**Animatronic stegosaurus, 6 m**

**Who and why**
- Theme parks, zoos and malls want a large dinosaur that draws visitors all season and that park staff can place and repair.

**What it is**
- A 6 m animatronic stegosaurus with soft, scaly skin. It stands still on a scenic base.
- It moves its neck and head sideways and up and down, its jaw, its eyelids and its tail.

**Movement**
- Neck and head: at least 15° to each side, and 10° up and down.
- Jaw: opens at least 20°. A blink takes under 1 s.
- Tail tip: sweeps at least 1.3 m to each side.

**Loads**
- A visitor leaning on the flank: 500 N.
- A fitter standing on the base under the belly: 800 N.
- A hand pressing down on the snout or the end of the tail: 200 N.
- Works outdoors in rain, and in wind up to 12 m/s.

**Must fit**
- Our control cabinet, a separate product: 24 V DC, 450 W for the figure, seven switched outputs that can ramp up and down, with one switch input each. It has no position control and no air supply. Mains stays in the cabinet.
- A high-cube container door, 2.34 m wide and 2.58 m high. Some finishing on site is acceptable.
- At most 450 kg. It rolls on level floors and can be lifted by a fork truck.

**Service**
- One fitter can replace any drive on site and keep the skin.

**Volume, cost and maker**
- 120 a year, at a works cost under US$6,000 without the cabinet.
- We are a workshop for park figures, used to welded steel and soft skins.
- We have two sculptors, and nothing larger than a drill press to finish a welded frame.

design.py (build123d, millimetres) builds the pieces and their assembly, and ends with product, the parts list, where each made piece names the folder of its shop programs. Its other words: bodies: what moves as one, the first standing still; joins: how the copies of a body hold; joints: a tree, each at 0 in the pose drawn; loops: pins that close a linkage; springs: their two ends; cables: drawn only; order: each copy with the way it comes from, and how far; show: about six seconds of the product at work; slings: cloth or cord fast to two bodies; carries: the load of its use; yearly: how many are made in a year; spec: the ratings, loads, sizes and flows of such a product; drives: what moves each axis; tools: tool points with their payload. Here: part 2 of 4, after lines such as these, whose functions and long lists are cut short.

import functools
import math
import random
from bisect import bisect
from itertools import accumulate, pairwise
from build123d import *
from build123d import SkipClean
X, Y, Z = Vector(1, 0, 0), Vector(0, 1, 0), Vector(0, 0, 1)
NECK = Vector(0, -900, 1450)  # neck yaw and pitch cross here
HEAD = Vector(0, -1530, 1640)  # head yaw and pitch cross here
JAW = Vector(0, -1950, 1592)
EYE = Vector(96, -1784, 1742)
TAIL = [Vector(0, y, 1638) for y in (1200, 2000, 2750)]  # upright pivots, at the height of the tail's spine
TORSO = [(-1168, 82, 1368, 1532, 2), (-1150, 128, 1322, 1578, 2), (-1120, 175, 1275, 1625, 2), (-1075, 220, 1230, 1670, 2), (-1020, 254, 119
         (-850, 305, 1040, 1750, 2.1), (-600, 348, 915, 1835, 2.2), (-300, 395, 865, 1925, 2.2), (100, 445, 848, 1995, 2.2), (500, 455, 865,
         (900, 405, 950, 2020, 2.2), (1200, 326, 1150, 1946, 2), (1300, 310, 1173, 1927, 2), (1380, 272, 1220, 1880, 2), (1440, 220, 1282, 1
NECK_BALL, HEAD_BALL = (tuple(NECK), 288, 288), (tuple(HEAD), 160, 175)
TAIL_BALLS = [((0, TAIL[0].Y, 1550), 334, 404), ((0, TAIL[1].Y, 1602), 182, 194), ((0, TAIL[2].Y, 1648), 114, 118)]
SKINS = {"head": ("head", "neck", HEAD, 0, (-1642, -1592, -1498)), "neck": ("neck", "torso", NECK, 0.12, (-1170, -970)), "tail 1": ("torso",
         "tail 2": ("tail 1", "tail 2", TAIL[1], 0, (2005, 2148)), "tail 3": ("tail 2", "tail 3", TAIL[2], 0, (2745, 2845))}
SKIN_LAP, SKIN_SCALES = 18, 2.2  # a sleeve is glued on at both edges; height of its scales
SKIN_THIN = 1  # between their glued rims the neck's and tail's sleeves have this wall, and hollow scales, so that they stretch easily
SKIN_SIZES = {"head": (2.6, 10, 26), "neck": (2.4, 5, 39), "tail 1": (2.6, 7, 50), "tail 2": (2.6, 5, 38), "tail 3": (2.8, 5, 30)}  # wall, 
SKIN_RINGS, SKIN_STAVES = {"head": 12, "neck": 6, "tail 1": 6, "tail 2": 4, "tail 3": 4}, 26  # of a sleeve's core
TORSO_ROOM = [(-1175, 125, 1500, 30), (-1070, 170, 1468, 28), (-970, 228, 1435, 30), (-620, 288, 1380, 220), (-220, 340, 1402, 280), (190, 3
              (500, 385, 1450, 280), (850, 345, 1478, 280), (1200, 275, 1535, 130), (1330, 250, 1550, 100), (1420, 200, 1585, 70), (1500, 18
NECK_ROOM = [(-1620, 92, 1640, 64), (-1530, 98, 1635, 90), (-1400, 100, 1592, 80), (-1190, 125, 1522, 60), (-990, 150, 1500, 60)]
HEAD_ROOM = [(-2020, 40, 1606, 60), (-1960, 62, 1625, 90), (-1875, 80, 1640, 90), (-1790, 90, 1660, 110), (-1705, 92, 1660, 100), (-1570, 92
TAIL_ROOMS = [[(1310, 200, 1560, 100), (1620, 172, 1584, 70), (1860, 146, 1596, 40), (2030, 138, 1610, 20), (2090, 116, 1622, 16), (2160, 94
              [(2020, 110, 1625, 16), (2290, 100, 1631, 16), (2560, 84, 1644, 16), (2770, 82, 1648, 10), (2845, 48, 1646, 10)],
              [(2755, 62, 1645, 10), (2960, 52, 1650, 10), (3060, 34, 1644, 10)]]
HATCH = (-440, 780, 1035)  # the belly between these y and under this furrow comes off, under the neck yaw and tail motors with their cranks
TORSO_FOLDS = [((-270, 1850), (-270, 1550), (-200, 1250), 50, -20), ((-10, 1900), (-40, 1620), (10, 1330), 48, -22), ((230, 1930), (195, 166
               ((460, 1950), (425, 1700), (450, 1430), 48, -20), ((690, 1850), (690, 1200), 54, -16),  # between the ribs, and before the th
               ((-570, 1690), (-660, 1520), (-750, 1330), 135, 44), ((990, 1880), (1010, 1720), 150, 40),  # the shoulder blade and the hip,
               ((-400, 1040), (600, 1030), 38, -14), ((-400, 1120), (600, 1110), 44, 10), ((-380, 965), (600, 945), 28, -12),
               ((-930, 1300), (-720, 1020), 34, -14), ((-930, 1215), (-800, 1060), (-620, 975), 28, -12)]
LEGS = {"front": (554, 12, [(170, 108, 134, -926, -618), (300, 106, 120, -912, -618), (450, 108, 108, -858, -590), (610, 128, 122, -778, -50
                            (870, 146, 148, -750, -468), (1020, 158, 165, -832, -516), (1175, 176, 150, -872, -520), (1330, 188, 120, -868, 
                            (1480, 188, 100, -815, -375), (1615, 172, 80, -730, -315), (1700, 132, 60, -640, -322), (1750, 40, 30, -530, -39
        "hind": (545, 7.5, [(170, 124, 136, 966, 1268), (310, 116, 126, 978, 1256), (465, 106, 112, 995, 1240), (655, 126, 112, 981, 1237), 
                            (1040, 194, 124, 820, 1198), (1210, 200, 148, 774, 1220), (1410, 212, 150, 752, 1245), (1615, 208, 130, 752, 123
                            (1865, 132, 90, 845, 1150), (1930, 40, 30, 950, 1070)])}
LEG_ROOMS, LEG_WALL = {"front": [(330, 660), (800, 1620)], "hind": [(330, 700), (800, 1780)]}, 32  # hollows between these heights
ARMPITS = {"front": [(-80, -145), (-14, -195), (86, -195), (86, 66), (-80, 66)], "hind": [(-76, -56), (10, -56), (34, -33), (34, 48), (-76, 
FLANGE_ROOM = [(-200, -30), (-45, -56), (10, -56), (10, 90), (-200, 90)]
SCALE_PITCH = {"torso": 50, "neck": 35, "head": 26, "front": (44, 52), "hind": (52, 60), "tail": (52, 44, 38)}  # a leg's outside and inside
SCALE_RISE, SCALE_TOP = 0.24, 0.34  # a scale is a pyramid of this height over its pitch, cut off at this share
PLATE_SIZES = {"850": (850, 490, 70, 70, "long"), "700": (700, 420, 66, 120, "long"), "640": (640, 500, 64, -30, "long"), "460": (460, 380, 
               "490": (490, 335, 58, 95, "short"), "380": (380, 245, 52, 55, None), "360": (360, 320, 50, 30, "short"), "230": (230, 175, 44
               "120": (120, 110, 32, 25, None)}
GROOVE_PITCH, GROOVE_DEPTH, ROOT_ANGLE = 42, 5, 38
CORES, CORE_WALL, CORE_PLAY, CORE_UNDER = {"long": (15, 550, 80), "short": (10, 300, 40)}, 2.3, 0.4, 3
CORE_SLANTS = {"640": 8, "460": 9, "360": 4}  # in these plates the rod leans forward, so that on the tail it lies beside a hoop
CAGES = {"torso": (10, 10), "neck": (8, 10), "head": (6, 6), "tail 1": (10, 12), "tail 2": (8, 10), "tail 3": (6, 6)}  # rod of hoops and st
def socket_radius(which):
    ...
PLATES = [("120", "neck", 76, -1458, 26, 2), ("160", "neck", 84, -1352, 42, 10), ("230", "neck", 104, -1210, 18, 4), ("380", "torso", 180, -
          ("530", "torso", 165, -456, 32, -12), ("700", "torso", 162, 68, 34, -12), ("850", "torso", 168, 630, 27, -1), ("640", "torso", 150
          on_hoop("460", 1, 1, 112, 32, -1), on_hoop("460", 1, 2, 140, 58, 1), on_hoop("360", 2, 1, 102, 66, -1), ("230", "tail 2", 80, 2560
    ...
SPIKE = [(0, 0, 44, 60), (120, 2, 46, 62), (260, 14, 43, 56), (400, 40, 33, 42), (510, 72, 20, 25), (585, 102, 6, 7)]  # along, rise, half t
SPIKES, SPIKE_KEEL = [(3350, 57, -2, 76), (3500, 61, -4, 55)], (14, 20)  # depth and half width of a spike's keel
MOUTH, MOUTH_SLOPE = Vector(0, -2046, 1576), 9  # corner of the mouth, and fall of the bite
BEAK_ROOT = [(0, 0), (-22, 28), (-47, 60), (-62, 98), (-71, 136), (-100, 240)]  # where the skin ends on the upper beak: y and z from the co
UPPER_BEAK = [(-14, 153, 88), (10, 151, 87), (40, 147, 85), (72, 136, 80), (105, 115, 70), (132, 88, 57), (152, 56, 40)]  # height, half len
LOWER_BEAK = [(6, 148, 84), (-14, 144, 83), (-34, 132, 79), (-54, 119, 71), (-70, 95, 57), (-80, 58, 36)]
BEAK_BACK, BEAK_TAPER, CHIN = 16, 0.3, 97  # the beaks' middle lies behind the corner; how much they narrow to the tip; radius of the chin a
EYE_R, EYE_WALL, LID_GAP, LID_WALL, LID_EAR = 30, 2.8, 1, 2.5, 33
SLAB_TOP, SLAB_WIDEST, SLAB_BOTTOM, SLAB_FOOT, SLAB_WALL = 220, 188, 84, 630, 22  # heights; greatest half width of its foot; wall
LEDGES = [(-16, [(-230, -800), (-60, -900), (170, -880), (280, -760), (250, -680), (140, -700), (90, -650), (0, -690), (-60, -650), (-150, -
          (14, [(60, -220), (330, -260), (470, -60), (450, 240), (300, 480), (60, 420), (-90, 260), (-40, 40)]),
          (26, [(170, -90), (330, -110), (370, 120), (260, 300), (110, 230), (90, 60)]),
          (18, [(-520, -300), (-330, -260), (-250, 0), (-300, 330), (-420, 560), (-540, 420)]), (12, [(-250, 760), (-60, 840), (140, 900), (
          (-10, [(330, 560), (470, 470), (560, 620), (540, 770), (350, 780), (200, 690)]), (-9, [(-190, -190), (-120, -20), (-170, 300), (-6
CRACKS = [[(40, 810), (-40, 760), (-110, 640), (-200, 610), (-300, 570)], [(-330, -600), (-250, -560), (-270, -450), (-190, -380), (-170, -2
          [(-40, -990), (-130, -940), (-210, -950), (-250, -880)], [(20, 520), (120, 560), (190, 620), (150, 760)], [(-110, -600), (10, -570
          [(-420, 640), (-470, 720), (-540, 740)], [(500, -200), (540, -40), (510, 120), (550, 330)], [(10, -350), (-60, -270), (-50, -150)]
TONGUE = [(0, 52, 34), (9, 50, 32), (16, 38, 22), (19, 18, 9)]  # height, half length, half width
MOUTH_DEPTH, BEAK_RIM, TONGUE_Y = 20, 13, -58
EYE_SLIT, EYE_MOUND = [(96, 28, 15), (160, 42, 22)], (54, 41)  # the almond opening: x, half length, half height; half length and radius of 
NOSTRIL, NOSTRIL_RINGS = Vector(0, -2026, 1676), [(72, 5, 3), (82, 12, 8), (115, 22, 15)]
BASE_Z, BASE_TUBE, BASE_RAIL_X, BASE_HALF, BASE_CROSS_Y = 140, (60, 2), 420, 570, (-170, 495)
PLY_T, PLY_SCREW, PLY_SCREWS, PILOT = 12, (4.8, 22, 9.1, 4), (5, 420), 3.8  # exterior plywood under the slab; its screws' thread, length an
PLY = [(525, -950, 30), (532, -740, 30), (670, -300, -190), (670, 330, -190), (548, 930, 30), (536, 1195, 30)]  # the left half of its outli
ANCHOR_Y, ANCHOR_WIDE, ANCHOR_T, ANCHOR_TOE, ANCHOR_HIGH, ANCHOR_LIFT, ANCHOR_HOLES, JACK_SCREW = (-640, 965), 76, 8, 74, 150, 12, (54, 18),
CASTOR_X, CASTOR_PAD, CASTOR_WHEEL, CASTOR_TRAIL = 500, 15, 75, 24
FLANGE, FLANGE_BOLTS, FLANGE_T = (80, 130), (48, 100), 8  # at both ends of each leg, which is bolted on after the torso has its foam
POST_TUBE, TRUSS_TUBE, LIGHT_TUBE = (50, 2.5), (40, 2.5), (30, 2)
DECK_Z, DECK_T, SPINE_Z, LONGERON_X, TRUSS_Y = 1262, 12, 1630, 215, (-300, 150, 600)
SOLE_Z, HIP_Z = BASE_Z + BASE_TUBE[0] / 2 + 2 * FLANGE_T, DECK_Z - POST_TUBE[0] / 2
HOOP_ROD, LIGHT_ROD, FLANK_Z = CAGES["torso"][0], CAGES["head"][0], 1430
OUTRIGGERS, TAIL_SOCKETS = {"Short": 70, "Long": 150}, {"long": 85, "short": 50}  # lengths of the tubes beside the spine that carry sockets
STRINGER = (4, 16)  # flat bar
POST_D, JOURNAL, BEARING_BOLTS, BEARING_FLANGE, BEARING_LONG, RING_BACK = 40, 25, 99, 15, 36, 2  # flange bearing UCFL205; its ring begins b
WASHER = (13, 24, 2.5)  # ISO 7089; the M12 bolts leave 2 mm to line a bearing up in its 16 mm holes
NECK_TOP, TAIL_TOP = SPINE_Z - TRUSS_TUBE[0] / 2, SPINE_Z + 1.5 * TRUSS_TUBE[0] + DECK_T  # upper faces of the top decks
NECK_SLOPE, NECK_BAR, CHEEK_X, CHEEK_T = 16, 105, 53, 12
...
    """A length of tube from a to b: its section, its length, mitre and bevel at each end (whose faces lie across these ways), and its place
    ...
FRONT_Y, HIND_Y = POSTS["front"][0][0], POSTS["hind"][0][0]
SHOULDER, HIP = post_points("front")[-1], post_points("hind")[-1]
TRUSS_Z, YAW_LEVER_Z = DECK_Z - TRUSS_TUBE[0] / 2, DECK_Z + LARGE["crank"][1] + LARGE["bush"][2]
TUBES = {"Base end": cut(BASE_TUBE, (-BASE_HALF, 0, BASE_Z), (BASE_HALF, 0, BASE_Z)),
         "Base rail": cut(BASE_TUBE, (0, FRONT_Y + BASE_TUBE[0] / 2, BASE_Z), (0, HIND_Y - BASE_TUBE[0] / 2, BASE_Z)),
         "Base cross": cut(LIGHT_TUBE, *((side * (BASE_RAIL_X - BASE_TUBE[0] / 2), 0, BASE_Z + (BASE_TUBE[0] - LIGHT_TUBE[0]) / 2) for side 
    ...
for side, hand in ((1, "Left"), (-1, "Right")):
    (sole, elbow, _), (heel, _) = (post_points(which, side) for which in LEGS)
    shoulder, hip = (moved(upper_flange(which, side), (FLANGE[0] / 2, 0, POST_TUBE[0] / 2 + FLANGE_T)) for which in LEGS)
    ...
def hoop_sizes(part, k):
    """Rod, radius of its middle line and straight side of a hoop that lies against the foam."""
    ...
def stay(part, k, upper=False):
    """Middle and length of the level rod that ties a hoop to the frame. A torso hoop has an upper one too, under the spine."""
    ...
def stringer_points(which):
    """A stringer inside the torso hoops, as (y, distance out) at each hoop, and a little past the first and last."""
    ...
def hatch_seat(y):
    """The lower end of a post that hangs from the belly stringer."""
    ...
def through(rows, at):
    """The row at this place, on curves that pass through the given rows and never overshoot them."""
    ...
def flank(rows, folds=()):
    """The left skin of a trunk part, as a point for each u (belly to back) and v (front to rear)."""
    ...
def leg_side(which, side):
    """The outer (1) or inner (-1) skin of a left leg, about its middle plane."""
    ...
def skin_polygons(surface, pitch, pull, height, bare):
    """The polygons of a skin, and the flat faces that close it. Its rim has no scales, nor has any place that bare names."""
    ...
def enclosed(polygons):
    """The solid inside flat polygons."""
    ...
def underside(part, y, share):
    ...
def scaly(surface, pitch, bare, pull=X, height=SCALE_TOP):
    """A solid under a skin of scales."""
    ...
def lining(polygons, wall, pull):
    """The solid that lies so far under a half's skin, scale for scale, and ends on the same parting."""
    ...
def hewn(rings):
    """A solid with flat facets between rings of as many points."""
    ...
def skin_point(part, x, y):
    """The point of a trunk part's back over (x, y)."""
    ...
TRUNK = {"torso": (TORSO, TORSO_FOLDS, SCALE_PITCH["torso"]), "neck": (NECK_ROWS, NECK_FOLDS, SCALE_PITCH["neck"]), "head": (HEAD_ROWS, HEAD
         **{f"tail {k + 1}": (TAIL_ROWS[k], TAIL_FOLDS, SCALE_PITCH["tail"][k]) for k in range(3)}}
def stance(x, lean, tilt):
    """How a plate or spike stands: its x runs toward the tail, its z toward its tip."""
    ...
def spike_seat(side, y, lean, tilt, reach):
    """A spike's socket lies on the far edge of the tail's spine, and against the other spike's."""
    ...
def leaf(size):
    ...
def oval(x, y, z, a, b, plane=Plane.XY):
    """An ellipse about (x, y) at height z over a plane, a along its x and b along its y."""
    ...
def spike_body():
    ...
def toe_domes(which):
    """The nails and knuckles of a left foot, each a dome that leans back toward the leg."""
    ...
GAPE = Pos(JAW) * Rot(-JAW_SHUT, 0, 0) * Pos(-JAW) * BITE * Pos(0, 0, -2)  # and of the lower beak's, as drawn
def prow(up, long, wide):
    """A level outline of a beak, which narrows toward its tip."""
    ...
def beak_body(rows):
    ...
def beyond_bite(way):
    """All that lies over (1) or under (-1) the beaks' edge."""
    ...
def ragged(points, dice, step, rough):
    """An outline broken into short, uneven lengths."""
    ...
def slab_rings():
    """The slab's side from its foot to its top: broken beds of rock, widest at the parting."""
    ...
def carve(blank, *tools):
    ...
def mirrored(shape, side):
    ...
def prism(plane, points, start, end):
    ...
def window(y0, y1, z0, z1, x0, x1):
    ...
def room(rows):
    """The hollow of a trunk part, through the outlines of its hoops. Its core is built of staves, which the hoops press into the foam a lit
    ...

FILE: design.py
@functools.cache
def socket(centre, level, upright):
    """The left half of the ball in which the next piece turns. Its core is built of staves that lie just outside it."""
    steps = round(math.sqrt(level))
    grow = 1 / cos(90 / steps) ** 2
    return hewn([[Vector(centre) + Vector(level * cos(up) * sin(a), level * cos(up) * cos(a), upright * sin(up)) * grow for a in (180 * (k - 0.5) / steps for k in range(steps + 2))]
                 for up in (160 * j / steps - 80 for j in range(steps + 1))])


def core_of(size):
    return "short" if size == "spike" else PLATE_SIZES[size][4]


def root_rings(size):
    """Keel and shoulder of the wedge with which a plate or spike sits in the back."""
    width, thick = PLATE_SIZES[size][1:3] if size in PLATE_SIZES else (2.4 * SPIKE[0][3], 2 * SPIKE[0][2] - 16)
    deep, keel = SPIKE_KEEL if size == "spike" else (0.4 * thick, CORES[core_of(size)][0] / 2 + 3 if core_of(size) else 6)
    high = 0.16 * thick + 6
    grow = (deep + high) * sin(ROOT_ANGLE) / cos(ROOT_ANGLE)
    long = 0.31 * width - 0.7 * grow
    corners = [(1, 0.4), (0.6, 1), (-0.6, 1), (-1, 0.4), (-1, -0.4), (-0.6, -1), (0.6, -1), (1, -0.4)]
    return [[Vector(a * (long + out), b * (keel + out), z) if abs(b) == 1 else Vector(a * (long + out), b * (keel + out * 1.2), z) for a, b in corners] for out, z in ((0, -deep), (grow, high))]


def rooted(body, size):
    """A plate or spike with its foot cut to the wedge."""
    keel, shoulder = root_rings(size)
    wide = [[Vector(p.X * 3, p.Y * 9, z) for p in shoulder] for z in (shoulder[0].Z + 4, 1000)]
    return (body & hewn([keel, shoulder, *wide])).solid()


def seats(part, side):
    """Size, place and lean of each plate and spike on this half."""
    found = [(size, Pos(skin_point(part, x, y)) * stance(x, lean, tilt), lean) for size, carrier, x, y, lean, tilt in PLATES if carrier == part and x * side > 0]
    return found + [("spike", spike_seat(side, *pair), pair[1]) for pair in SPIKES if part == "tail 3"]


def core_place(size):
    """The mouth of a plate's or spike's socket, with z along the core."""
    slant = CORE_SLANTS.get(size, 0)
    return Rot(0, -slant, 0) * Pos(0, 0, root_rings(size)[0][0].Z / cos(slant) - CORE_UNDER)


def mouths_of(part):
    """Size and socket's mouth of each plate and spike of a part that has a core."""
    return [(size, at * core_place(size)) for side in (1, -1) for size, at, _ in seats(part, side) if core_of(size)]


def cut_socket(size, mouth, length, foot=None):
    way = Plane(mouth).z_dir
    return cut((2 * socket_radius(core_of(size)), CORE_WALL), mouth.position - way * length, mouth.position, (foot, None), way.cross(Z).cross(way))


# The torso's sockets stand on the spine, or on an outrigger beside it; the spikes' reach just past the spine's edge
TORSO_SOCKETS = {}
for k, (size, mouth) in enumerate(mouths_of("torso")):
    drops = [(mouth.position.Z - SPINE_Z - section[0] / 2) / Plane(mouth).z_dir.Z for section in (TRUSS_TUBE, LIGHT_TUBE)]
    on_spine = abs(moved(mouth, -Z * drops[0]).X) < TRUSS_TUBE[0] / 4
    TORSO_SOCKETS[f"Torso socket {k + 1}"] = on_spine
    TUBES[f"Torso socket {k + 1}"] = cut_socket(size, mouth, drops[not on_spine], Z)
for k, (*_, reach) in enumerate(SPIKES):
    TUBES[f"Spike socket {k + 1}"] = cut((2 * socket_radius("short"), CORE_WALL), -Z * (reach - SPIKE_KEEL[0] - CORE_UNDER + 7), Vector())
for which, length in TAIL_SOCKETS.items():
    TUBES[f"{which.capitalize()} socket"] = cut((2 * socket_radius(which), CORE_WALL), -Z * length, Vector())
for which, length in OUTRIGGERS.items():
    TUBES[f"{which} outrigger"] = cut(LIGHT_TUBE, *((TRUSS_TUBE[0] / 2 + out, 0, SPINE_Z) for out in (0, length)))


def pockets(part, side):
    """Each seat's pocket and the way it draws: up, by a slide, or with the cavity if the plate lies flat."""
    found = []
    for size, at, lean in seats(part, side):
        keel, shoulder = ([moved(at, p) for p in ring] for ring in root_rings(size))
        way = Z if lean < 45 else X * side
        found.append((hewn([keel, shoulder, [p + way * 500 for p in shoulder]]), way))
    return found


def socket_slots(part, side):
    """Slots from the room to the plates' pockets, with which this half slides over the sockets. A spike's takes the other spike's socket too."""
    slots = []
    for size, mouth in (found for found in mouths_of(part) if found[1].position.X * side > 0):
        r, way, keel = socket_radius(core_of(size)) + 1, Plane(mouth).z_dir, moved(mouth, Z * CORE_UNDER)
        run = [keel.Y - way.Y * down - side * 2 * r * other for down in (0, 60) for other in range(1 + (size == "spike"))]
        slots.append(window(min(run) - r, max(run) + r, TAIL[0].Z, keel.Z + r * abs(way.X), -1, max(abs(keel.X) + r * way.Z, TAIL_TUBES[2][0])))
    return slots


@functools.cache
def skin_rows(seam, u):
    """Where a sleeve's edges, laps and crease lie on the two parts, at u from belly to back, as (y, x, z)."""
    before, after, pivot, rake, (front, *crease, rear) = SKINS[seam]
    found = []
    for part, y in ((before, front), (before, front + SKIN_LAP), *((after, y) for y in (*crease, rear - SKIN_LAP, rear))):
        (rows, folds, _), point = TRUNK[part], pivot
        for _ in range(4):
            point = flank(rows, folds)(u, (y + rake * (point.Z - pivot.Z) - rows[0][0]) / (rows[-1][0] - rows[0][0]))
        found.append((y, point.X, point.Z))
    return found


def sleeve_point(seam, u, y, inset):
    """A point of a sleeve's left half with the joint straight, so far under its outside."""
    *_, pivot, rake, _ = SKINS[seam]
    (_, belly), (x, z), (_, back) = (through(skin_rows(seam, share), y) for share in (0, u, 1))
    out = Vector(x, 0, z - (belly + back) / 2)
    point = Vector(x, y, z) - out.normalized() * inset
    return point + Y * rake * (point.Z - pivot.Z)


def sleeve_stations(seam):
    """The y of the rings of a sleeve's inside, from just before it to just behind it."""
    front, *_, rear = SKINS[seam][4]
    steps = SKIN_RINGS[seam]
    return [front - 4, *(front + SKIN_LAP + (rear - front - 2 * SKIN_LAP) * k / steps for k in range(steps + 1)), rear + 4]


def sleeve_place(seam):
    """A sleeve's halves part in the upright plane through the middle of both laps."""
    before, after, pivot, _, (front, *_, rear) = SKINS[seam]
    a, b = (moved(AT[CARRIER[part]], (0, y, pivot.Z)) for part, y in ((before, front + SKIN_LAP / 2), (after, rear - SKIN_LAP / 2)))
    return place(a, Z, (b - a).cross(Z))


def sleeve_tools(seam, side):
    """The blank of half a sleeve, the core that runs through it, and the lining that thins it."""
    before, after, pivot, _, (front, *crease, rear) = SKINS[seam]
    first, (wall, _, pitch) = sleeve_place(seam).inverse() * AT[CARRIER[before]], SKIN_SIZES[seam]
    start = crease[0] if crease else front + SKIN_LAP
    angle = (AT[CARRIER[before]].inverse() * AT[CARRIER[after]]).orientation.Z

    def bent(u, y):
        at = first * turn(pivot, angle * min(max((y - start) / (rear - SKIN_LAP - start), 0), 1))
        (x, y, z), across = sleeve_point(seam, u, y, 0), Plane(at).x_dir
        return moved(at, (side * x, y, z)) - across * (moved(at, (0, y, z)).X / across.X * cos(180 * u) ** 8)

    def inside(y):
        ring, ahead, behind = ([bent(k / SKIN_STAVES, y + step) for k in range(SKIN_STAVES + 1)] for step in (0, -2, 2))
        rounds = [-X * side, *(before - after for before, after in zip(ring, ring[2:])), X * side]
        return closed([point - way.cross(b - a).normalized() * (side * wall) for point, way, a, b in zip(ring, rounds, ahead, behind)], side)

    def rim(y, way):
        belly, widest, back = (bent(u, y) for u in (0, 0.5, 1))
        return Plane(belly, z_dir=(back - belly).cross(widest - belly) * way * side)

    skin = skin_polygons(lambda u, v: bent(u, front + v * (rear - front)), pitch, X * side, SKIN_SCALES / (SCALE_RISE * pitch), lambda _, share: underside(after, front, share))
    rings = [inside(y) for y in sleeve_stations(seam)]
    ends = [[Vector(point.X, y, point.Z) for point in rings[k]] for k, y in ((0, front - rear), (-1, 2 * (rear - front)))]
    cores = [hewn([ends[0], *rings, ends[1]])]
    if seam != "head":
        with SkipClean():
            cores.append(lining(skin, SKIN_THIN, X * side).split(rim(front + SKIN_LAP + 2, 1)).split(rim(rear - SKIN_LAP - 2, -1)))
    return enclosed(skin), *cores


def closed(half_ring, side=1):
    """Half a ring, closed behind the parting."""
    across = (half_ring[len(half_ring) // 2] - half_ring[0]).cross(half_ring[-1] - half_ring[0]).cross(half_ring[-1] - half_ring[0])
    return [*half_ring, *(point - across * (10 * side / across.X) for point in (half_ring[-1], half_ring[0]))]


def sleeve(seam, side):
    return carve(*sleeve_tools(seam, side))


@functools.cache
def sleeve_bed(seam, part):
    """What a sleeve takes off a part's left half: its skin, and of the part that holds the socket all beyond the lap."""
    before, after, pivot, rake, (front, *_, rear) = SKINS[seam]
    band = lambda y0, y1: prism(Plane.YZ, [(y + rake * up, pivot.Z + up) for y, up in ((y0, -700), (y1, -700), (y1, 700), (y0, 700))], -1, 600)
    stations, (wall, clear, _) = sleeve_stations(seam), SKIN_SIZES[seam]
    inside = hewn([closed([sleeve_point(seam, k / SKIN_STAVES, y, wall + clear * (y in stations[2:-2])) for k in range(SKIN_STAVES + 1)]) for y in stations])
    if part != seam:
        return [(band(front, rear) - inside).solid()]
    edge, lap, way = (front, front + SKIN_LAP - 1, 1) if part == before else (rear, rear - SKIN_LAP + 1, -1)
    return [(band(*sorted((edge, edge + way * 400))) - (inside & band(*sorted((edge - way * 2, lap))))).solid()]


def mouth_cut(side):
    """What the beaks take of the snout, and the slot in the chin for the jaw's lever, which lies left of the middle."""
    root = [MOUTH + (0, *point) for point in BEAK_ROOT]
    with BuildPart() as mouth:
        with BuildSketch(Plane.YZ):
            Polygon(*((p.Y, p.Z) for p in (*root, root[-1] - Y * 100, MOUTH + (0, -200, -150), JAW - Z * 170, JAW)), align=None)
            with Locations((JAW.Y, JAW.Z)):
                Circle(CHIN, mode=Mode.SUBTRACT)
        extrude(amount=200, both=True)
    return [*mouth.part.solids(), window(JAW.Y - CHIN - 20, JAW.Y, JAW.Z - 92, JAW.Z - 8, -14, (JAW_LEVER_T if side > 0 else 0) + END_PLAY)]


def eye_room():
    """Room for an eye, its lid and the lid's rod, and the almond that it looks through."""
    reach = EYE_R + LID_GAP + LID_WALL + 1.5
    with BuildPart() as orbit:
        with BuildSketch(Plane(EYE)):
            with BuildLine():
                RadiusArc((0, reach), (reach * cos(12), reach * sin(12)), reach)
                Polyline((reach * cos(12), reach * sin(12)), (reach * cos(12), 0), (-70, 0), (-70, reach), (0, reach))
            make_face()
        revolve(axis=Axis(EYE, X))
    slit = Solid.make_loft([oval(0, 0, x - EYE.X, long, high, Plane(EYE, x_dir=(0, cos(6), sin(6)), z_dir=X)) for x, long, high in EYE_SLIT], ruled=True)
    return [orbit.part.solid(), window(EYE.Y - 44, EYE.Y + 44, EYE.Z - 12, EYE.Z + 32, 20, EYE.X + 16)], [slit]


def eye_mound():
    with BuildPart() as mound:
        with BuildSketch(Plane(EYE)):
            Ellipse(*EYE_MOUND[::-1])
            split(bisect_by=Plane.YZ, keep=Keep.BOTTOM)
        revolve(axis=Axis(EYE, Y))
    return mound.part.solid()


def nostril():
    return Solid.make_loft([oval(0, 0, *ring, Plane(NOSTRIL, x_dir=(0, cos(20), sin(20)), z_dir=X)) for ring in NOSTRIL_RINGS], ruled=True)


def under_leg(which, point):
    """Whether a left leg's outer half lies over this point of the torso."""
    local, rows = moved(leg_place(which).inverse(), point), LEGS[which][2]
    if not rows[0][0] < local.Z < rows[-1][0]:
        return False
    outside, _, front, rear = through(rows, local.Z)
    return (max(local.X, 0) / outside) ** 2 + ((2 * local.Y - front - rear) / (rear - front)) ** 2 < 0.8


def under_sleeve(part, point):
    edges = ((point.Y - rake * (point.Z - pivot.Z), ys, part == before) for before, after, pivot, rake, ys in SKINS.values() if part in (before, after))
    return any(y > ys[0] + SKIN_LAP if first else y < ys[-1] - SKIN_LAP for y, ys, first in edges)


@functools.cache
def trunk_blank(part):
    """The left half of a trunk part. It has no scales under belly and tail, nor where a leg or a sleeve lies on it."""
    rows, folds, pitch = TRUNK[part]
    blank = scaly(flank(rows, folds), pitch, lambda point, share: underside(part, point.Y, share) or under_sleeve(part, point) or part == "torso" and any(under_leg(which, point) for which in LEGS))
    with SkipClean():
        return blank.fuse(eye_mound()).solid() if part == "head" else blank


def hatchway():
    return window(*HATCH[:2], 0, HATCH[2], -1, 600)


def drains(part, top):
    return [Solid.make_cylinder(DRAIN / 2, top, Plane((0, y, 0), x_dir=-X, z_dir=Z)) for y in DRAINS[part]]

@functools.cache
def hatch_tools():
    """Blank and cores of the hatch's left half: the body's drains, and for each post its hole, a slot for its plate and a hole for the key."""
    cores, (wide, thick) = [room(TORSO_ROOM), *drains("torso", HATCH[2])], HATCH_PLATE
    for seat in map(hatch_seat, HATCH_POSTS):
        cores += [window(seat.Y - wide / 2, seat.Y + wide / 2, seat.Z - thick, seat.Z, -wide / 2, wide / 2),
                  *(Solid.make_cylinder(r, 100, Plane(seat - Z * thick / 2, x_dir=-X, z_dir=way)) for r, way in ((HATCH_POST[0] / 2 + 1, Z), (5.5, -Z)))]
    with SkipClean():
        return (trunk_blank("torso") & hatchway()).solid(), cores


@functools.cache
def hatch_half():
    blank, cores = hatch_tools()
    return carve(blank, *cores)


def trunk_tools(part, side):
    """Blank, cores, dents and slides of one half of a trunk part."""
    dents = []
    if part == "torso":
        cores = [room(TORSO_ROOM)]
        dents = [hatchway(), *(prism(Plane.YZ, [(end.Y + y, HIP_Z + z) for y, z in ARMPITS[which]], 150, 600) for which, end in zip(LEGS, (SHOULDER, HIP)))]
    elif part == "neck":
        cores = [room(NECK_ROOM), socket(*NECK_BALL)]
    elif part == "head":
        orbit, dents = eye_room()
        dents.append(nostril())
        cores = [room(HEAD_ROOM), socket(*HEAD_BALL), *mouth_cut(side), *orbit, *drains(part, JAW.Z)]
    else:
        k = int(part[-1]) - 1
        cores = [room(TAIL_ROOMS[k]), socket(*TAIL_BALLS[k])]
        if k == 2:
            half = TAIL_TUBES[k][0] / 2
            cores.append(window(TAIL_ROOMS[k][-1][0] - 20, TAIL_END + 5, TAIL[k].Z - half, TAIL[k].Z + half, -half, half))
    cores += socket_slots(part, side)
    dents += [bed for seam in SKINS if part in SKINS[seam][:2] for bed in sleeve_bed(seam, part)]
    draws = pockets(part, side)
    return (mirrored(trunk_blank(part), side), [mirrored(core, side) for core in cores], [mirrored(dent, side) for dent in dents] + [p for p, way in draws if way != Z],
            [p for p, way in draws if way == Z])


def trunk_half(part, side):
    blank, cores, dents, slides = trunk_tools(part, side)
    return carve(blank, *cores, *dents, *slides)


def flank_under(which):
    """The torso without its scales where a left leg lies on it, in the leg's own frame."""
    surface, back, rows = flank(TORSO, TORSO_FOLDS), leg_place(which).inverse(), LEGS[which][2]
    first, last = min(r[3] for r in rows[3:]) - 30, max(r[4] for r in rows[3:]) + 30
    return hewn([[moved(back, surface(k / 30, (first + (last - first) * j / 14 - TORSO[0][0]) / (TORSO[-1][0] - TORSO[0][0]))) for k in range(31)] for j in range(15)])


def leg_blank(which, half):
    """Half a left leg. It has no scales where it is let into the torso."""
    at = leg_place(which)

    def inside(point, _):
        point = moved(at, point)
        wide, belly, back, fullness = through(TORSO, point.Y)
        return abs(point.X / wide) ** fullness + abs((2 * point.Z - belly - back) / (back - belly)) ** fullness < 0.85

    return scaly(leg_side(which, half), SCALE_PITCH[which][half < 0], inside, X * half)


@functools.cache
def leg_tools(which, half):
    """Blank, cores and dents of the outer (1) or inner (-1) half of a left leg."""
    back, wide = leg_place(which).inverse(), POST_TUBE[0] / 2
    line = [moved(back, p) for p in post_points(which)]
    top, sole, rows = line[-1], moved(back, (post_points(which)[0].X, 0, SLAB_TOP)).Z, LEGS[which][2]
    line = [line[0] - (line[1] - line[0]) * 0.1, *line[1:-1], top + (top - line[-2]).normalized() * FLANGE[0]]
    channel = prism(Plane.YZ, [(p.Y - wide - 6, p.Z) for p in line] + [(p.Y + wide + 26, p.Z) for p in line[::-1]], -wide, wide)  # the post, and the cable behind it
    flanges = prism(Plane.XZ, [(x, top.Z + z) for x, z in FLANGE_ROOM], -top.Y - 76, -top.Y + 76)
    cores, beside = [channel, flanges], [flank_under(which), back * window(-1300, 1700, 0, SLAB_TOP, 100, 1000)]
    if which == "front":
        way_out = [(60, -30), (330, -30), (330, 12), (170, 12), (100, 90), (60, 90)]  # the cable's, at the heel; it drains the left leg
        cores.append(prism(Plane.YZ, [(line[0].Y + y, sole + z) for y, z in way_out], -6, 6))
    for low, high in LEG_ROOMS[which][:1 + (half > 0)]:
        sections = [(z, *through(rows, z)) for z in (low + (high - low) * k / 6 for k in range(7))]
        cores.append(hewn([[Vector((depths[half < 0] - LEG_WALL) * sin(a), (front + rear) / 2 + ((rear - front) / 2 - LEG_WALL) * cos(a), z) for a in range(10, 360, 20)]
                           for z, *depths, front, rear in sections]))
    blank = leg_blank(which, half)
    return (blank, [*cores, *beside], []) if half > 0 else (blank, cores, beside)


@functools.cache
def leg_half(which, half):
    blank, cores, dents = leg_tools(which, half)
    return carve(blank, *cores, *dents)


def ankle(which):
    """The front of a left leg without its scales, drawn out to the rear."""
    outer, inner, at, rows = leg_side(which, 1), leg_side(which, -1), leg_place(which), LEGS[which][2]
    rings = []
    for v in ((z - rows[0][0]) / (rows[-1][0] - rows[0][0]) for z in range(rows[0][0], 500, 40)):
        front = [inner(k / 20, v) for k in range(9, 0, -1)] + [outer(k / 20, v) for k in range(10)]
        rings.append([moved(at, p) for p in (front[0] + (-10, 400, 0), *front, front[-1] + (10, 400, 0))])
    return hewn(rings)


def toes(which):
    first, *others = toe_domes(which)
    return first.fuse(*others).solid()


@functools.cache
def foot(which):
    return carve(toes(which), ankle(which))


def make_rock_slab():
    rings, dice = slab_rings(), random.Random(SLAB_WALL)
    inside = [p - (p - q).normalized() * SLAB_WALL for p, q in ((p, Vector(0, min(max(p.Y, -500), 750), p.Z)) for p in rings[0])]
    cores = [prism(Plane.XY, [(p.X, p.Y) for p in inside], SLAB_BOTTOM - 5, PLY_Z + PLY_T)]
    cores += [Solid.make_cylinder(PLY_SCREW[2] / 2 + 2, PLY_T + PLY_SCREW[3] + 1, Plane(spot + Z * PLY_Z)) for spot in PLY_SPOTS]
    cores += [Solid.make_box(FLANGE[0] + 6, FLANGE[1] + 6, 150, Plane(post_points(which, side)[0] - (FLANGE[0] / 2 + 3, FLANGE[1] / 2 + 3, 60))) for which in LEGS for side in (1, -1)]

    def step(high, points):
        rim, middle = ragged(points, dice, 55, 8), sum(map(Vector, points), Vector()) / len(points)
        return hewn([[p + Z * (SLAB_TOP - math.copysign(2, high)) for p in rim], [p + Z * (SLAB_TOP + high) + (middle - p).normalized() * dice.uniform(0.7, 1.3) * abs(high) for p in rim]])

    def crack(points):
        ways = [(Vector(points[min(k + 1, len(points) - 1)]) - Vector(points[max(k - 1, 0)])).cross(Z).normalized() for k in range(len(points))]
        sizes = (4, *(dice.uniform(7, 11) for _ in points[2:]), 4)
        return hewn([[Vector(*p, SLAB_TOP + 2) + way * size, Vector(*p, SLAB_TOP + 2) - way * size, Vector(*p, SLAB_TOP - 1.2 * size)] for p, way, size in zip(points, ways, sizes)])

    blank = hewn(rings).fuse(*(step(high, points) for high, points in LEDGES if high > 0)).solid()
    return carve(blank, *cores, *(step(high, points) for high, points in LEDGES if high < 0), *map(crack, CRACKS))


def bent_rod(path, d):
    with BuildPart() as rod:
        with BuildSketch(Plane(path @ 0, z_dir=path % 0)):
            Circle(d / 2)
        sweep(path=path)
    return rod.part


def core(which):
    """z = 0 is the mouth of its socket."""
    d, length, plug = CORES[which]
    with BuildPart() as bar:
        with Locations((0, 0, -plug)):
            Cylinder(d / 2, length, align=UPRIGHT)
    return bar.part


def plate_body(size):
    return rooted(spike_body() if size == "spike" else leaf(size), size)


def back_plate(size):
    with BuildPart() as plate:
        add(plate_body(size))
        if core_of(size):
            add(core_place(size) * core(core_of(size)), mode=Mode.SUBTRACT)
    return plate.part


def make_tail_spike():
    return back_plate("spike")


def mouth_hollow(rows, way):
    """The hollow inside a beak's rim."""
    _, long, wide = rows[0]
    return Solid.make_loft([prow(way * up, long - BEAK_RIM - inset, wide - BEAK_RIM - inset / 2) for up, inset in ((-30, -6), (MOUTH_DEPTH, 24))], ruled=True)


def upper_beak_tools():
    line = [moved(Rot(-MOUTH_SLOPE, 0, 0), (0, *point)) for point in [(20, -36), *BEAK_ROOT]]
    root = prism(Plane.YZ, [*((p.Y, p.Z) for p in line), (250, line[-1].Z), (250, line[0].Z)], -150, 150)
    return beak_body(UPPER_BEAK), [mouth_hollow(UPPER_BEAK, 1), beyond_bite(-1)], [root]


def make_upper_beak():
    blank, cores, dents = upper_beak_tools()
    return carve(blank, *cores, *dents)


def lower_beak_tools():
    pivot = moved(GAPE.inverse(), JAW)
    chin = Solid.make_cylinder(CHIN + 2, 300, Plane(pivot - X * 150, x_dir=Z, z_dir=X))
    slot = window(-66, 60, -65, 10, 0, JAW_LEVER_T)
    return beak_body(LOWER_BEAK), [mouth_hollow(LOWER_BEAK, -1), beyond_bite(1), chin, slot], []


def make_lower_beak():
    blank, cores, _ = lower_beak_tools()
    return carve(blank, *cores)


def make_tongue():
    with BuildPart() as tongue:
        for up, long, wide in TONGUE:
            with BuildSketch(Plane.XY.offset(up)):
                Ellipse(wide, long)
        loft()
    return tongue.part


def make_eyeball():
    """About the lid's axis (y), looking along x. The right eye is the same piece, turned half round."""
    with SkipClean(), BuildPart() as eye:
        with BuildSketch(Plane.XY):
            Circle(EYE_R)
            Circle(EYE_R - EYE_WALL, mode=Mode.SUBTRACT)
            with Locations((0, EYE_R - 9), (0, 9 - EYE_R)):  # bosses for the dowels
                Rectangle(10, 15)
            Rectangle(EYE_R, 2 * EYE_R - 1.6, align=(Align.MAX, Align.CENTER), mode=Mode.INTERSECT)
        revolve(axis=Axis.Y)
        with Locations(place((0, 0, 8), -X), place((0, 0, 0), -Z)):  # drains
            Cylinder(4, 2 * EYE_R, align=UPRIGHT, mode=Mode.SUBTRACT)
        with BuildSketch(Plane.YZ.offset(SKULL_X + SKULL_T - EYE.X)), Locations((0, EYE_STALK[1])):
            Circle(EYE_STALK[0] / 2)
        extrude(amount=EYE.X - SKULL_X - SKULL_T - 16)
        with BuildSketch(Plane.YZ.offset(SKULL_X + SKULL_T - EYE.X)), Locations((0, EYE_STALK[1] - EYE_FOOT[0] / 2)):  # its screw lies under the lid's edge
            SlotCenterToCenter(EYE_FOOT[0], EYE_STALK[0] - 2, rotation=90)
            with Locations((0, -EYE_FOOT[0] / 2)):
                Circle(2.25, mode=Mode.SUBTRACT)
        extrude(amount=EYE_FOOT[1])
        with Locations(place((SKULL_X + SKULL_T - EYE.X, 0, EYE_STALK[1]), -X)):
            Cylinder(EYE_PEG / 2 - 0.15, 4, align=UPRIGHT)
        with BuildSketch(Plane.YZ.offset(EYE_R - 1.6)):  # the pupil
            Ellipse(4, 9)
        extrude(amount=3, mode=Mode.SUBTRACT)
        with Locations(*(place(Y * way * (LID_EAR - 16), Y * way) for way in (1, -1))):
            Cylinder(2.05, 16, align=UPRIGHT, mode=Mode.SUBTRACT)
    return eye.part


def make_eyelid():
    """About its axis (y), with its lever upright."""
    inner, lever = EYE_R + LID_GAP, LINKAGE["lids"][0]
    with SkipClean(), BuildPart() as lid:
        with BuildSketch(Plane.XY):
            Circle(inner + LID_WALL)
            Rectangle(2 * inner, 2 * LID_EAR - 2, align=(Align.MIN, Align.CENTER), mode=Mode.INTERSECT)
        revolve(axis=-Axis.Y, revolution_arc=104)
        with BuildSketch(Plane.XZ.offset(-LID_EAR)):
            add(lobed([(0, 0, 8), (0, lever, 5.5)]))
        extrude(amount=9)
        with BuildSketch(Plane.XZ.offset(LID_EAR)):
            Circle(8)
        extrude(amount=-9)
        with BuildSketch(Plane.XY):
            Circle(inner)
            Rectangle(inner, 2 * inner - 1.6, align=(Align.MAX, Align.CENTER), mode=Mode.INTERSECT)
        revolve(axis=Axis.Y, mode=Mode.SUBTRACT)
        Cylinder(2.15, 80, rotation=(90, 0, 0), mode=Mode.SUBTRACT)
        with Locations(place((0, LID_EAR, lever), -Y)):
            Cylinder(2, 6.5, align=UPRIGHT, mode=Mode.SUBTRACT)
    return lid.part


# ---------------------------------------------------------------- steel pieces
def lobed(circles):
    """The face round these circles (x, y, radius), anticlockwise; a negative radius is a hollow corner."""
    normals = []
    for (x0, y0, r0), (x1, y1, r1) in zip(circles, circles[1:] + circles[:1]):
        normals.append(math.atan2(y1 - y0, x1 - x0) - math.acos((r0 - r1) / math.hypot(x1 - x0, y1 - y0)))
    rim = lambda k, angle: (circles[k][0] + circles[k][2] * math.cos(angle), circles[k][1] + circles[k][2] * math.sin(angle))
    edges = []
    for k, (before, after) in enumerate(zip(normals[-1:] + normals, normals)):
        swing = (after - before) % math.tau - math.tau * (circles[k][2] < 0)
        edges += [Edge.make_line(rim(k - 1, before), rim(k, before)), Edge.make_three_point_arc(rim(k, before), rim(k, before + swing / 2), rim(k, after))]
    return Face(Wire(edges))


def mouths(piece, sizes):
    """The edges of the holes of these sizes."""
    return piece.edges().filter_by(GeomType.CIRCLE).filter_by(lambda edge: edge.is_closed and round(2 * edge.radius, 2) in sizes)


def flat(thickness, outline, *holes, seats=()):
    """A piece of plate: its outline, and for each size of hole (diameter, places). Holes of the seats' sizes have a lead-in at both ends."""
    with BuildPart() as plate:
        with BuildSketch():
            add(outline)
            for d, places in holes:
                with Locations(*places):
                    Circle(d / 2, mode=Mode.SUBTRACT)
        extrude(amount=thickness)
        if seats:
            chamfer(mouths(plate, seats), LEAD_IN)
    return plate.part


def rounded(width, height, radius=5):
    return lobed([(x * (width / 2 - radius), y * (height / 2 - radius), radius) for x, y in ((1, -1), (1, 1), (-1, 1), (-1, -1))])


def grid(width, height):
    return [(x * width / 2, y * height / 2) for x in (-1, 1) for y in (-1, 1)]


def pattern(drive, plane):
    """A motor's shaft hole and screw holes, as seen in the plane of its bracket."""
    spot = lambda point: tuple(plane.to_local_coords(point))[:2]
    return (drive.kit["bore"], [spot(drive.centre)]), (MOTOR_SCREW[drive.kit["size"]][1], [spot(screw.position) for screw in drive.screws])


def tube(name, cross_hole=0):
    (size, wall), length, ends, _ = TUBES[name]
    with BuildPart() as bar:
        with BuildSketch(Plane.XY.offset(-2 * size)):
            if "socket" in name:
                Circle(size / 2)
                Circle(size / 2 - wall, mode=Mode.SUBTRACT)
            else:
                RectangleRounded(size, size, 2 * wall)
                RectangleRounded(size - 2 * wall, size - 2 * wall, wall, mode=Mode.SUBTRACT)
        extrude(amount=length + 4 * size)
        for z, (mitre, bevel), keep in zip((0, length), ends, (Keep.TOP, Keep.BOTTOM)):
            split(bisect_by=Plane((0, 0, z), z_dir=(-sin(mitre) / cos(mitre), -sin(bevel) / cos(bevel), 1)), keep=keep)
        if cross_hole:
            with Locations((0, 0, cross_hole)):
                Cylinder(cross_hole / 2, 2 * size, rotation=(90, 0, 0), mode=Mode.SUBTRACT)
    return bar.part


def rod(d, length):
    with BuildPart() as bar:
        Cylinder(d / 2, length, align=UPRIGHT)
    return bar.part


def turned(profile):
    """A round piece from its half section (radius, z)."""
    with BuildPart() as piece:
        with BuildSketch(Plane.XZ):
            Polygon(*profile, align=None)
        revolve(axis=Axis.Z)
    return piece.part


def hoop_path(part, k):
    """An oval ring, bent from the middle of one straight side and butt welded there."""
    _, radius, straight = hoop_sizes(part, k)
    with BuildLine() as path:
        Line((radius, 0), (radius, straight / 2))
        ThreePointArc((radius, straight / 2), (0, straight / 2 + radius), (-radius, straight / 2))
        Line((-radius, straight / 2), (-radius, -straight / 2))
        ThreePointArc((-radius, -straight / 2), (0, -straight / 2 - radius), (radius, -straight / 2))
        Line((radius, -straight / 2), (radius, -HOOP_GAP))
    return path.wire()


def hoop(part, k):
    return bent_rod(hoop_path(part, k), hoop_sizes(part, k)[0])


def stay_rod(part, k, upper=False):
    return rod(CAGES[part][1], stay(part, k, upper)[1])


def stringer_path(which):
    with BuildLine() as path:
        FilletPolyline(*stringer_points(which), radius=STRINGER_BEND)
    return path.wire()


def stringer(which):
    path = stringer_path(which)
    with BuildPart() as bar:
        with BuildSketch(Plane(path @ 0, x_dir=Z.cross(path % 0), z_dir=path % 0)):
            Rectangle(*STRINGER)
        sweep(path=path)
    return bar.part


def make_castor_pad():
    return flat(CASTOR_PAD, rounded(BASE_TUBE[0] + 20, BASE_TUBE[0] - 14), (12, [(0, 0)]))


def make_anchor_foot():
    """An angle on a rail's outer face. Its jack screw takes the weight off the castor beside it, and outdoors an M12 anchor bolt goes through the plain hole."""
    half, (reach, apart) = ANCHOR_T / 2, ANCHOR_HOLES
    with BuildPart() as foot:
        with BuildSketch(Plane.XZ):
            with BuildLine():
                FilletPolyline((half, ANCHOR_HIGH + ANCHOR_T), (half, ANCHOR_LIFT + half), (ANCHOR_TOE + ANCHOR_T, ANCHOR_LIFT + half), radius=FORK_R + half)
                offset(amount=half)
            make_face()
            Rectangle(ANCHOR_TOE, ANCHOR_HIGH, align=Align.MIN, mode=Mode.INTERSECT)
        extrude(amount=ANCHOR_WIDE / 2, both=True)
        for y, d in ((apart, 12), (-apart, 14)):
            with Locations((reach, y)):
                Cylinder(d / 2, ANCHOR_HIGH, align=UPRIGHT, mode=Mode.SUBTRACT)
    return foot.part


PLY_Z = BASE_Z + BASE_TUBE[0] / 2
PLY_SPOTS = [p.position + Y * (FRONT_Y + HIND_Y) / 2 for p in GridLocations(2 * BASE_RAIL_X, PLY_SCREWS[1], 2, PLY_SCREWS[0])]
RAIL_PILOTS = [spot.Y - FRONT_Y - BASE_TUBE[0] / 2 for spot in PLY_SPOTS if spot.X > 0]


def make_plywood_deck():
    """It bears whoever steps on the slab. Notches leave room for the legs' flanges."""
    with BuildPart() as deck:
        with BuildSketch():
            add(lobed(PLY + [(-x, y, r) for x, y, r in PLY[::-1]]))
            with Locations(*(post_points(which, side)[0] + (side * FLANGE[0] / 2, 0, -SOLE_Z) for which in LEGS for side in (1, -1))):
                RectangleRounded(2 * FLANGE[0] + 12, FLANGE[1] + 12, 10, mode=Mode.SUBTRACT)
            with Locations(*PLY_SPOTS):
                Circle(2.75, mode=Mode.SUBTRACT)
        extrude(amount=PLY_T)
    return deck.part


def make_base_rail():
    with BuildPart() as rail:
        add(tube("Base rail"))
        with Locations(*(place(Z * along, -Y) for along in RAIL_PILOTS)):
            Cylinder(PILOT / 2, BASE_TUBE[0], align=UPRIGHT, mode=Mode.SUBTRACT)
    return rail.part


def make_bolt_plate():
    return flat(FLANGE_T, rounded(*FLANGE, 8), (11, grid(*FLANGE_BOLTS)))


def make_nut_plate():
    return flat(FLANGE_T, rounded(*FLANGE, 8), (10, grid(*FLANGE_BOLTS)))


def slotted(outline):
    """A deck's outline with the slot through which its post goes in."""
    return outline - Pos(0, -40) * SlotCenterToCenter(80, POST_D + 4, rotation=90)


def make_lower_deck():
    nose, end = TAIL_LINKS[0][0], TRUSS_Y[0] - NECK.Y - 8
    outline = lobed([(nose.X, -nose.Y, 14), (52, end, 8), (-180, end, 8), (-180, 420, 8), (-105, 270, -45), (-nose.X, -nose.Y, 14)])
    windows = [lobed([(0, 270, 28), (10, 380, 22), (-85, 382, 20)]), Pos(-70, end - 42) * rounded(130, 28, 12)]
    return flat(DECK_T, slotted(outline) - windows, (12, BEARING_HOLES), (56, [(0, 110), BOX_AT]), *pattern(NECK_YAW, Plane((0, NECK.Y, DECK_Z))),
                (4, [(BOX_AT[0] + x, BOX_AT[1] + y) for x, y in grid(*BOX_SCREWS)]))


def make_top_deck():
    nose = TAIL_LINKS[0][0]
    outline = lobed([(nose.X, -nose.Y, 14), (28, 122, 8), (-28, 122, 8), (-nose.X, -nose.Y, 14)])
    return flat(DECK_T, slotted(outline), (12, BEARING_HOLES), (HEAVY["thread"][0], [(-nose.X, -nose.Y)]))


def post_profile(top):
    """It stands on the lower bearing's ring. The upper ring is locked clear of its shoulder, wherever the welded decks put it."""
    shaft, body, low, high = (JOURNAL - SLIP) / 2, POST_D / 2, -RING_BACK, top - DECK_Z
    foot, head = low - BEARING_LONG - 1, high + BEARING_LONG + 1
    return [(0, foot), (shaft - 1, foot), (shaft, foot + 1), (shaft, low), (body, low), (body, high), (shaft, high), (shaft, head - 1), (shaft - 1, head), (0, head)]


def make_neck_post():
    with BuildPart() as post:
        add(turned(post_profile(NECK_TOP)))
        with Locations((0, 0, NECK.Z - DECK_Z)):
            Cylinder(JOURNAL / 2, 2 * POST_D, rotation=(0, 90, 0), mode=Mode.SUBTRACT)
            Cylinder(3, POST_D, rotation=(90, 0, 0), align=UPRIGHT, mode=Mode.SUBTRACT)
    return post.part


def make_tail_post():
    return turned(post_profile(TAIL_TOP))


def pitch_shaft_profile():
    end, shaft = CHEEK_X + CHEEK_T + BEARING_LONG + 3, (JOURNAL - SLIP) / 2
    return [(0, -end), (shaft - 1, -end), (shaft, 1 - end), (shaft, end - 1), (shaft - 1, end), (0, end)]


def make_pitch_shaft():
    return turned(pitch_shaft_profile())


def make_yaw_lever():
    lever, edge = LINKAGE["yaw"][0], YOKE_X + LARGE["plate"] - 3
    outline = lobed([(-lever, 0, 16), (0, 0, 34), (edge, YOKE_PLATE_Y, 5), (edge, YOKE_REAR, 5), (15, YOKE_REAR, 5), (-42, 48, -20)])
    return flat(DECK_T, outline, (POST_D + 0.4, [(0, 0)]), (8, [(-lever, 0)]))


def make_upper_rib():
    edge = YOKE_X + LARGE["plate"] - 3
    return flat(DECK_T, lobed([(0, 0, 34), (edge, YOKE_PLATE_Y, 5), (edge, YOKE_REAR, 5), (15, YOKE_REAR, 5), (-22, SPRING_REAR, 8)]), (POST_D + 0.4, [(0, 0)]))


YOKE_PLANE = Plane(Vector(YOKE_X, NECK.Y + (YOKE_PLATE_Y + YOKE_REAR) / 2, (YAW_LEVER_Z + DECK_T + UPPER_RIB_Z) / 2), x_dir=Y, z_dir=X)


def make_yoke_plate():
    return flat(LARGE["plate"], rounded(YOKE_REAR - YOKE_PLATE_Y, UPPER_RIB_Z - YAW_LEVER_Z - DECK_T, 3), *pattern(NECK_PITCH, YOKE_PLANE), (70, [(0, 56)]))


def spring_bar_profile():
    r, end = SPRING_ROD / 2, SPRING_X + 20
    half = [(r, SPRING_X - 3), (r - SPRING_GROOVE, SPRING_X - 3), (r - SPRING_GROOVE, SPRING_X + 3), (r, SPRING_X + 3), (r, end - 1), (r - 1, end), (0, end)]
    return [(x, -z) for x, z in half[::-1]] + half


def make_spring_bar():
    return turned(spring_bar_profile())


def cheek(foot, *holes):
    bar = BEAM_WAY * NECK_BAR
    outline = lobed([foot, (BEARING_BOLTS / 2, 0, 22), (SPRING_FRONT.Y, SPRING_FRONT.Z, 19), (bar.Y, bar.Z, 35)])
    return flat(CHEEK_T, outline, (JOURNAL + 3, [(0, 0)]), (12, BEARING_HOLES), (SPRING_ROD + 0.3, [(SPRING_FRONT.Y, SPRING_FRONT.Z)]), *holes)


def make_left_cheek():
    pin = NECK_PITCH.pin - NECK
    return cheek((pin.Y, pin.Z, 17), (8, [(pin.Y, pin.Z)]))


def make_right_cheek():
    return cheek((0, 0, 40))


def make_neck_gusset():
    return flat(SMALL["plate"], Face(Wire.make_polygon([(0, 0), (28, 0), (28, 8), (8, 80), (0, 80)])))

def make_head_fork():
    """A U of strip: its web stands on the neck beam, and its flanges carry the head's upright pivots."""
    top, bottom, web = CROSS_UP + FORK_GAP + FORK_T / 2, -CROSS_DOWN - FORK_GAP - FORK_T / 2, FORK_REACH - FORK_T / 2
    bore, lip = PIVOT_SEAT / 2, PIVOT_LIP / 2
    seat = turned([(0, -FORK_T), (lip, -FORK_T), (lip, -PIVOT[1] - DRILL_POINT * (bore - lip)), (bore, -PIVOT[1]), (bore, 0), (0, 0)])
    with BuildPart() as fork:
        with BuildSketch(Plane.YZ):
            with BuildLine():
                FilletPolyline((-FORK_WIDE, top), (web, top), (web, bottom), (-FORK_WIDE, bottom), radius=FORK_R + FORK_T / 2)
                offset(amount=FORK_T / 2)
            make_face()
        extrude(amount=FORK_WIDE / 2, both=True)
        with BuildSketch(), Locations((0, FORK_REACH)):
            SlotCenterToCenter(2 * FORK_REACH, FORK_WIDE, rotation=90)
        extrude(amount=2 * CROSS_DOWN, both=True, mode=Mode.INTERSECT)
        with Locations(Pos(0, 0, top + FORK_T / 2), place(Z * (bottom - FORK_T / 2), -Z)):
            add(seat, mode=Mode.SUBTRACT)
        chamfer(mouths(fork, [PIVOT_SEAT]).sort_by(Axis.Z)[::3], LEAD_IN)
    return fork.part


YAW_BRACKET = Plane((TRUSS_TUBE[0] / 2, HEAD_YAW.centre.Y, HEAD_YAW.centre.Z))


def make_yaw_bracket():
    outline = Face(Wire.make_polygon([(0, -33), (57, -33), (63, -27), (63, 39), (57, 45), (0, 45)]))
    return flat(SMALL["plate"], outline, *pattern(HEAD_YAW, YAW_BRACKET))


def cross_holes():
    """The head cross's tapped holes, in its own frame: mouth, way, thread, depth, and whether it runs through."""
    half, under, mid = SKULL_X + SKULL_T - MEDIUM["crank"][1] - MEDIUM["bush"][2], HEAD_YAW_Z + SMALL["crank"][1] + SMALL["bush"][2], CROSS_T / 2
    trunnions = [((0, CROSS_UP, mid), -Y), ((0, -CROSS_DOWN, mid), Y), ((CROSS_ARM, 0, mid), -X), ((-CROSS_ARM, 0, mid), X)]
    return [*((*end, 8, 19, False) for end in trunnions), ((-half, -HEAD_PITCH.lever, mid), X, 8, 2 * half, True), ((HEAD_YAW.lever, under, mid), Y, SMALL["thread"][0], 14, True)]


def make_head_cross():
    *_, ((half, _, _), *_), ((lever, under, _), *_) = cross_holes()
    half, arm = -half, CROSS_T / 2
    with BuildPart() as cross:
        with BuildSketch() as outline:
            with Locations((0, -CROSS_DOWN)):
                Rectangle(2 * half, CROSS_UP + CROSS_DOWN, align=(Align.CENTER, Align.MIN))
            Rectangle(2 * CROSS_ARM, 2 * arm)
            with Locations((0, under)):
                Rectangle(lever + 10, 14, align=Align.MIN)
            fillet([v for v in outline.vertices() if abs(abs(v.X) - half) < 0.01 and -CROSS_DOWN < v.Y < CROSS_UP], 4)
            with Locations((0, EYE_BOLT_AT.Z)):
                Circle(EYE_BOLT[0] / 2, mode=Mode.SUBTRACT)
        extrude(amount=CROSS_T)
        for mouth, way, d, depth, _ in cross_holes():
            with Locations(place(Vector(mouth), way)):
                Cylinder(d / 2, depth, align=UPRIGHT, mode=Mode.SUBTRACT)
    return cross.part


SKULL_PLANE = Plane(HEAD, x_dir=Y, z_dir=X)
SKULL_TOP = EYE.Z - 5


def make_skull_plate():
    """Left and right are alike. The driver reaches the head pitch crank's screw through the far plate's bore, and the jaw crank's through a hole of its own."""
    jaw, wrist, top = JAW - HEAD, JAW_DRIVE.wrist - HEAD, SKULL_TOP - HEAD.Z - 8
    stalk = EYE - HEAD + Z * EYE_STALK[1]
    outline = lobed([(0, 0, 20), (-140, 45, -20), (-186, top, 8), (-300, top, 8), (-352, 62, 14), (jaw.Y, jaw.Z, 18), (-260, -86, 10), (-188, -86, 10), (-135, -45, -20)])
    return flat(SKULL_T, outline, (PIVOT_SEAT, [(0, 0)]), (PIN_D, [(jaw.Y, jaw.Z)]), *pattern(HEAD_PITCH, SKULL_PLANE), *pattern(JAW_DRIVE, SKULL_PLANE), (KEY_HOLE, [(wrist.Y, wrist.Z)]),
                (EYE_PEG, [(stalk.Y, stalk.Z)]), (4, [(stalk.Y, stalk.Z - EYE_FOOT[0])]), (LIGHT_ROD + 0.4, [tuple(stay("head", k)[0] - HEAD)[1:] for k in range(2)]),
                (40, [(-205, 5), (-352, -20)]), (30, [(-290, -45)]), seats=(PIVOT_SEAT, PIN_D))


def make_skull_web():
    return flat(SKULL_WEB[1], rounded(2 * SKULL_X, SKULL_WEB[0], 3), (26, [(0, -22), (0, 22)]))


LID_BRACKET = Plane(LID_DRIVE.centre, x_dir=X, z_dir=Y)


def make_lid_bracket():
    return flat(TINY["plate"], Pos(0, 17) * rounded(2 * SKULL_X, 66, 3), *pattern(LID_DRIVE, LID_BRACKET))


def make_jaw_lever():
    tip, pin = moved(GAPE, (0, -55, -55)) - JAW, JAW_DRIVE.pin - JAW
    outline = lobed([(0, 0, 21), (pin.Y, pin.Z, 9), (-40, 12, -20), (tip.Y, tip.Z, 9)])
    return flat(JAW_LEVER_T, outline, (BOSS_D, [(0, 0)]), (5, [(pin.Y, pin.Z)]))


def boss_profile(gap):
    """A knuckle's boss, which with its bushes' flanges fills this gap."""
    half, inner, outer = gap / 2 - KNUCKLE_BUSH[3] - END_PLAY, KNUCKLE_BUSH[0] / 2, BOSS_D / 2 - 0.1
    end = [(outer, half - LEAD_IN), (outer - LEAD_IN, half), (inner + LEAD_IN, half), (inner, half - LEAD_IN)]
    return end + [(r, -z) for r, z in end[::-1]]


def pin_profile(grip):
    """A headed pin with a groove for its clip; z = 0 is under the head."""
    r, groove = (PIN_D - PIN_PLAY) / 2, -grip - 2 * END_PLAY
    return [(0, groove - 5), (r - 1, groove - 5), (r, groove - 4), (r, groove - CLIP[2] - 0.05), (CLIP[0] / 2, groove - CLIP[2] - 0.05), (CLIP[0] / 2, groove), (r, groove), (r, 0),
            (9, 0), (9, 3.5), (8.5, 4), (0, 4)]


def make_tail_lever():
    lever = LINKAGE["yaw"][0]
    return flat(DECK_T, lobed([(lever, 0, 16), (52, 50, -20), (0, BRACE[0], 28), (0, 0, 34)]), (POST_D + 0.4, [(0, 0)]), (HEAVY["thread"][0], [(lever, 0)]))


def make_root_plate():
    return flat(TAIL_PLATE, lobed([(0, 0, 32), (13, 125, 6), (-13, 125, 6)]), (POST_D + 0.4, [(0, 0)]))


def make_tail_fork():
    return flat(TAIL_PLATE, lobed([(0, 0, 22), (-9, -115, 6), (9, -115, 6)]), (PIN_D, [(0, 0)]), seats=(PIN_D,))


def make_anchor_fork():
    anchor = TAIL_LINKS[1][0]
    return flat(TAIL_PLATE, lobed([(anchor.X, anchor.Y, 13), (0, 0, 22), (-9, -115, 6), (9, -115, 6), (40, -45, -20)]), (PIN_D, [(0, 0)]), (HEAVY["thread"][0], [(anchor.X, anchor.Y)]), seats=(PIN_D,))


def follower(k):
    pin = TAIL_LINKS[k][1]
    return flat(TAIL_LEVER_T[k], lobed([(pin.X, pin.Y, 19), (0, 58, 17)]), (HEAVY["thread"][0] + 2, [(pin.X, pin.Y)]))


def make_lever_pad():
    return flat(TAIL_PAD, Face(Wire.make_circle(13)), (HEAVY["thread"][0], [(0, 0)]))


def crank(drive):
    """A crank along x, with its set screw opposite the pin: on the key, or on the shaft's flat."""
    kit, thick = drive.kit, drive.kit["crank"][1] - drive.kit["crank"][0]
    hub, eye, screw = CRANK_HUBS[kit["shaft"]]
    with BuildPart() as arm:
        with BuildSketch():
            add(lobed([(0, 0, hub), (drive.crank, 0, eye)]))
            Circle(kit["shaft"] / 2, mode=Mode.SUBTRACT)
            if kit["shaft"] in KEYS:  # keyway to DIN 6885
                Rectangle(KEYS[kit["shaft"]][1] + 0.3, KEYS[kit["shaft"]][0], align=(Align.MAX, Align.CENTER), mode=Mode.SUBTRACT)
            elif kit is not TINY:
                with Locations((-FLAT - SLIP / 2, 0)):
                    Rectangle(2, kit["shaft"], align=(Align.MAX, Align.CENTER))
            with Locations((drive.crank, 0)):
                Circle(kit["thread"][0] / 2, mode=Mode.SUBTRACT)
        extrude(amount=thick)
        with Locations(place(Z * thick / 2, -X)):
            Cylinder(screw / 2, hub + 1, align=UPRIGHT, mode=Mode.SUBTRACT)
    return arm.part


def link(kit, length):
    thick, eye, shank = kit["rod"]
    with BuildSketch() as outline:
        Rectangle(length, shank, align=(Align.MIN, Align.CENTER))
        with Locations((0, 0), (length, 0)):
            Circle(eye / 2)
        fillet([corner for corner in outline.vertices() if abs(corner.Y) > 1], eye / 2)
    return flat(thick, outline.face(), (kit["bush"][1], [(0, 0), (length, 0)]), seats=(kit["bush"][1],))


SPRING_ENDS = NECK + SPRING_FRONT, Vector(0, NECK.Y + SPRING_REAR, UPPER_RIB_Z + DECK_T + SPRING_ROD / 2)
SPRING_HOOK = SPRING_ROD / 2 - SPRING_GROOVE + COILS["Balance spring"][0] / 2 + 0.05  # from a bar's middle to the middle of the wire behind it
HEAD_SPRING_ENDS = stay("head", 1)[0], HEAD + EYE_BOLT_AT
HEAD_HOOKS = (LIGHT_ROD + COILS["Head spring"][0]) / 2 + 0.05, COILS["Head spring"][0] - EYE_BOLT[0] / 2 + HOOK_RAKE  # how far the spring reaches past the stay, and past the eye's middle
FITTED = {"Balance spring": round((SPRING_ENDS[1] - SPRING_ENDS[0]).length + 2 * SPRING_HOOK, 2),
          "Head spring": round((HEAD_SPRING_ENDS[1] - HEAD_SPRING_ENDS[0]).length + sum(HEAD_HOOKS), 2)}


def coil(name):
    wire, outside, *_ = COILS[name]
    return turned([(outside / 2 - wire, 0), (outside / 2, 0), (outside / 2, FITTED[name]), (outside / 2 - wire, FITTED[name])])


def make_balance_spring():
    with BuildPart() as spring:
        add(coil("Balance spring"))
        with Locations((0, 0, SPRING_HOOK), (0, 0, FITTED["Balance spring"] - SPRING_HOOK)):  # the eyes of its hooks
            Cylinder(SPRING_ROD / 2 + 0.05, 100, rotation=(90, 0, 0), mode=Mode.SUBTRACT)
    return spring.part


def make_head_spring():
    wire, outside, *_ = COILS["Head spring"]
    with BuildPart() as spring:
        add(coil("Head spring"))
        with Locations((0, 0, wire / 2 + 0.05)):  # the hook in the eye bolt
            Cylinder(wire / 2, outside - wire, rotation=(0, 90, 0))
        with Locations((0, 0, FITTED["Head spring"] - HEAD_HOOKS[0])):  # and the one round the stay
            Cylinder(LIGHT_ROD / 2 + 0.05, 100, rotation=(90, 0, 0), mode=Mode.SUBTRACT)
    return spring.part


def make_hatch_post():
    with BuildPart() as post:
        add(rod(*HATCH_POST))
        Cylinder(3, HATCH_THREAD, align=UPRIGHT, mode=Mode.SUBTRACT)
    return post.part


def make_hatch_plate():
    return flat(HATCH_PLATE[1], rounded(HATCH_PLATE[0], HATCH_PLATE[0], 8), (6.6, [(0, 0)]))


# ---------------------------------------------------------------- bought pieces
def hex_bolt(d, length, flats, high):
    with BuildPart() as bolt:
        with BuildSketch():
            RegularPolygon(flats / 2, 6, major_radius=False)
        extrude(amount=high)
        Cylinder(d / 2, length, align=HANGING)
    return bolt.part


def make_bearing_washer():
    return turned([(WASHER[0] / 2, 0), (WASHER[1] / 2, 0), (WASHER[1] / 2, WASHER[2]), (WASHER[0] / 2, WASHER[2])])


def thin_nut(d, flats, high):
    with BuildPart() as nut:
        with BuildSketch():
            RegularPolygon(flats / 2, 6, major_radius=False)
            Circle(d / 2, mode=Mode.SUBTRACT)
        extrude(amount=high)
    return nut.part


def make_lock_nut():
    return thin_nut(6, 10, 3)


def make_jack_nut():
    return thin_nut(12, 18, 6)
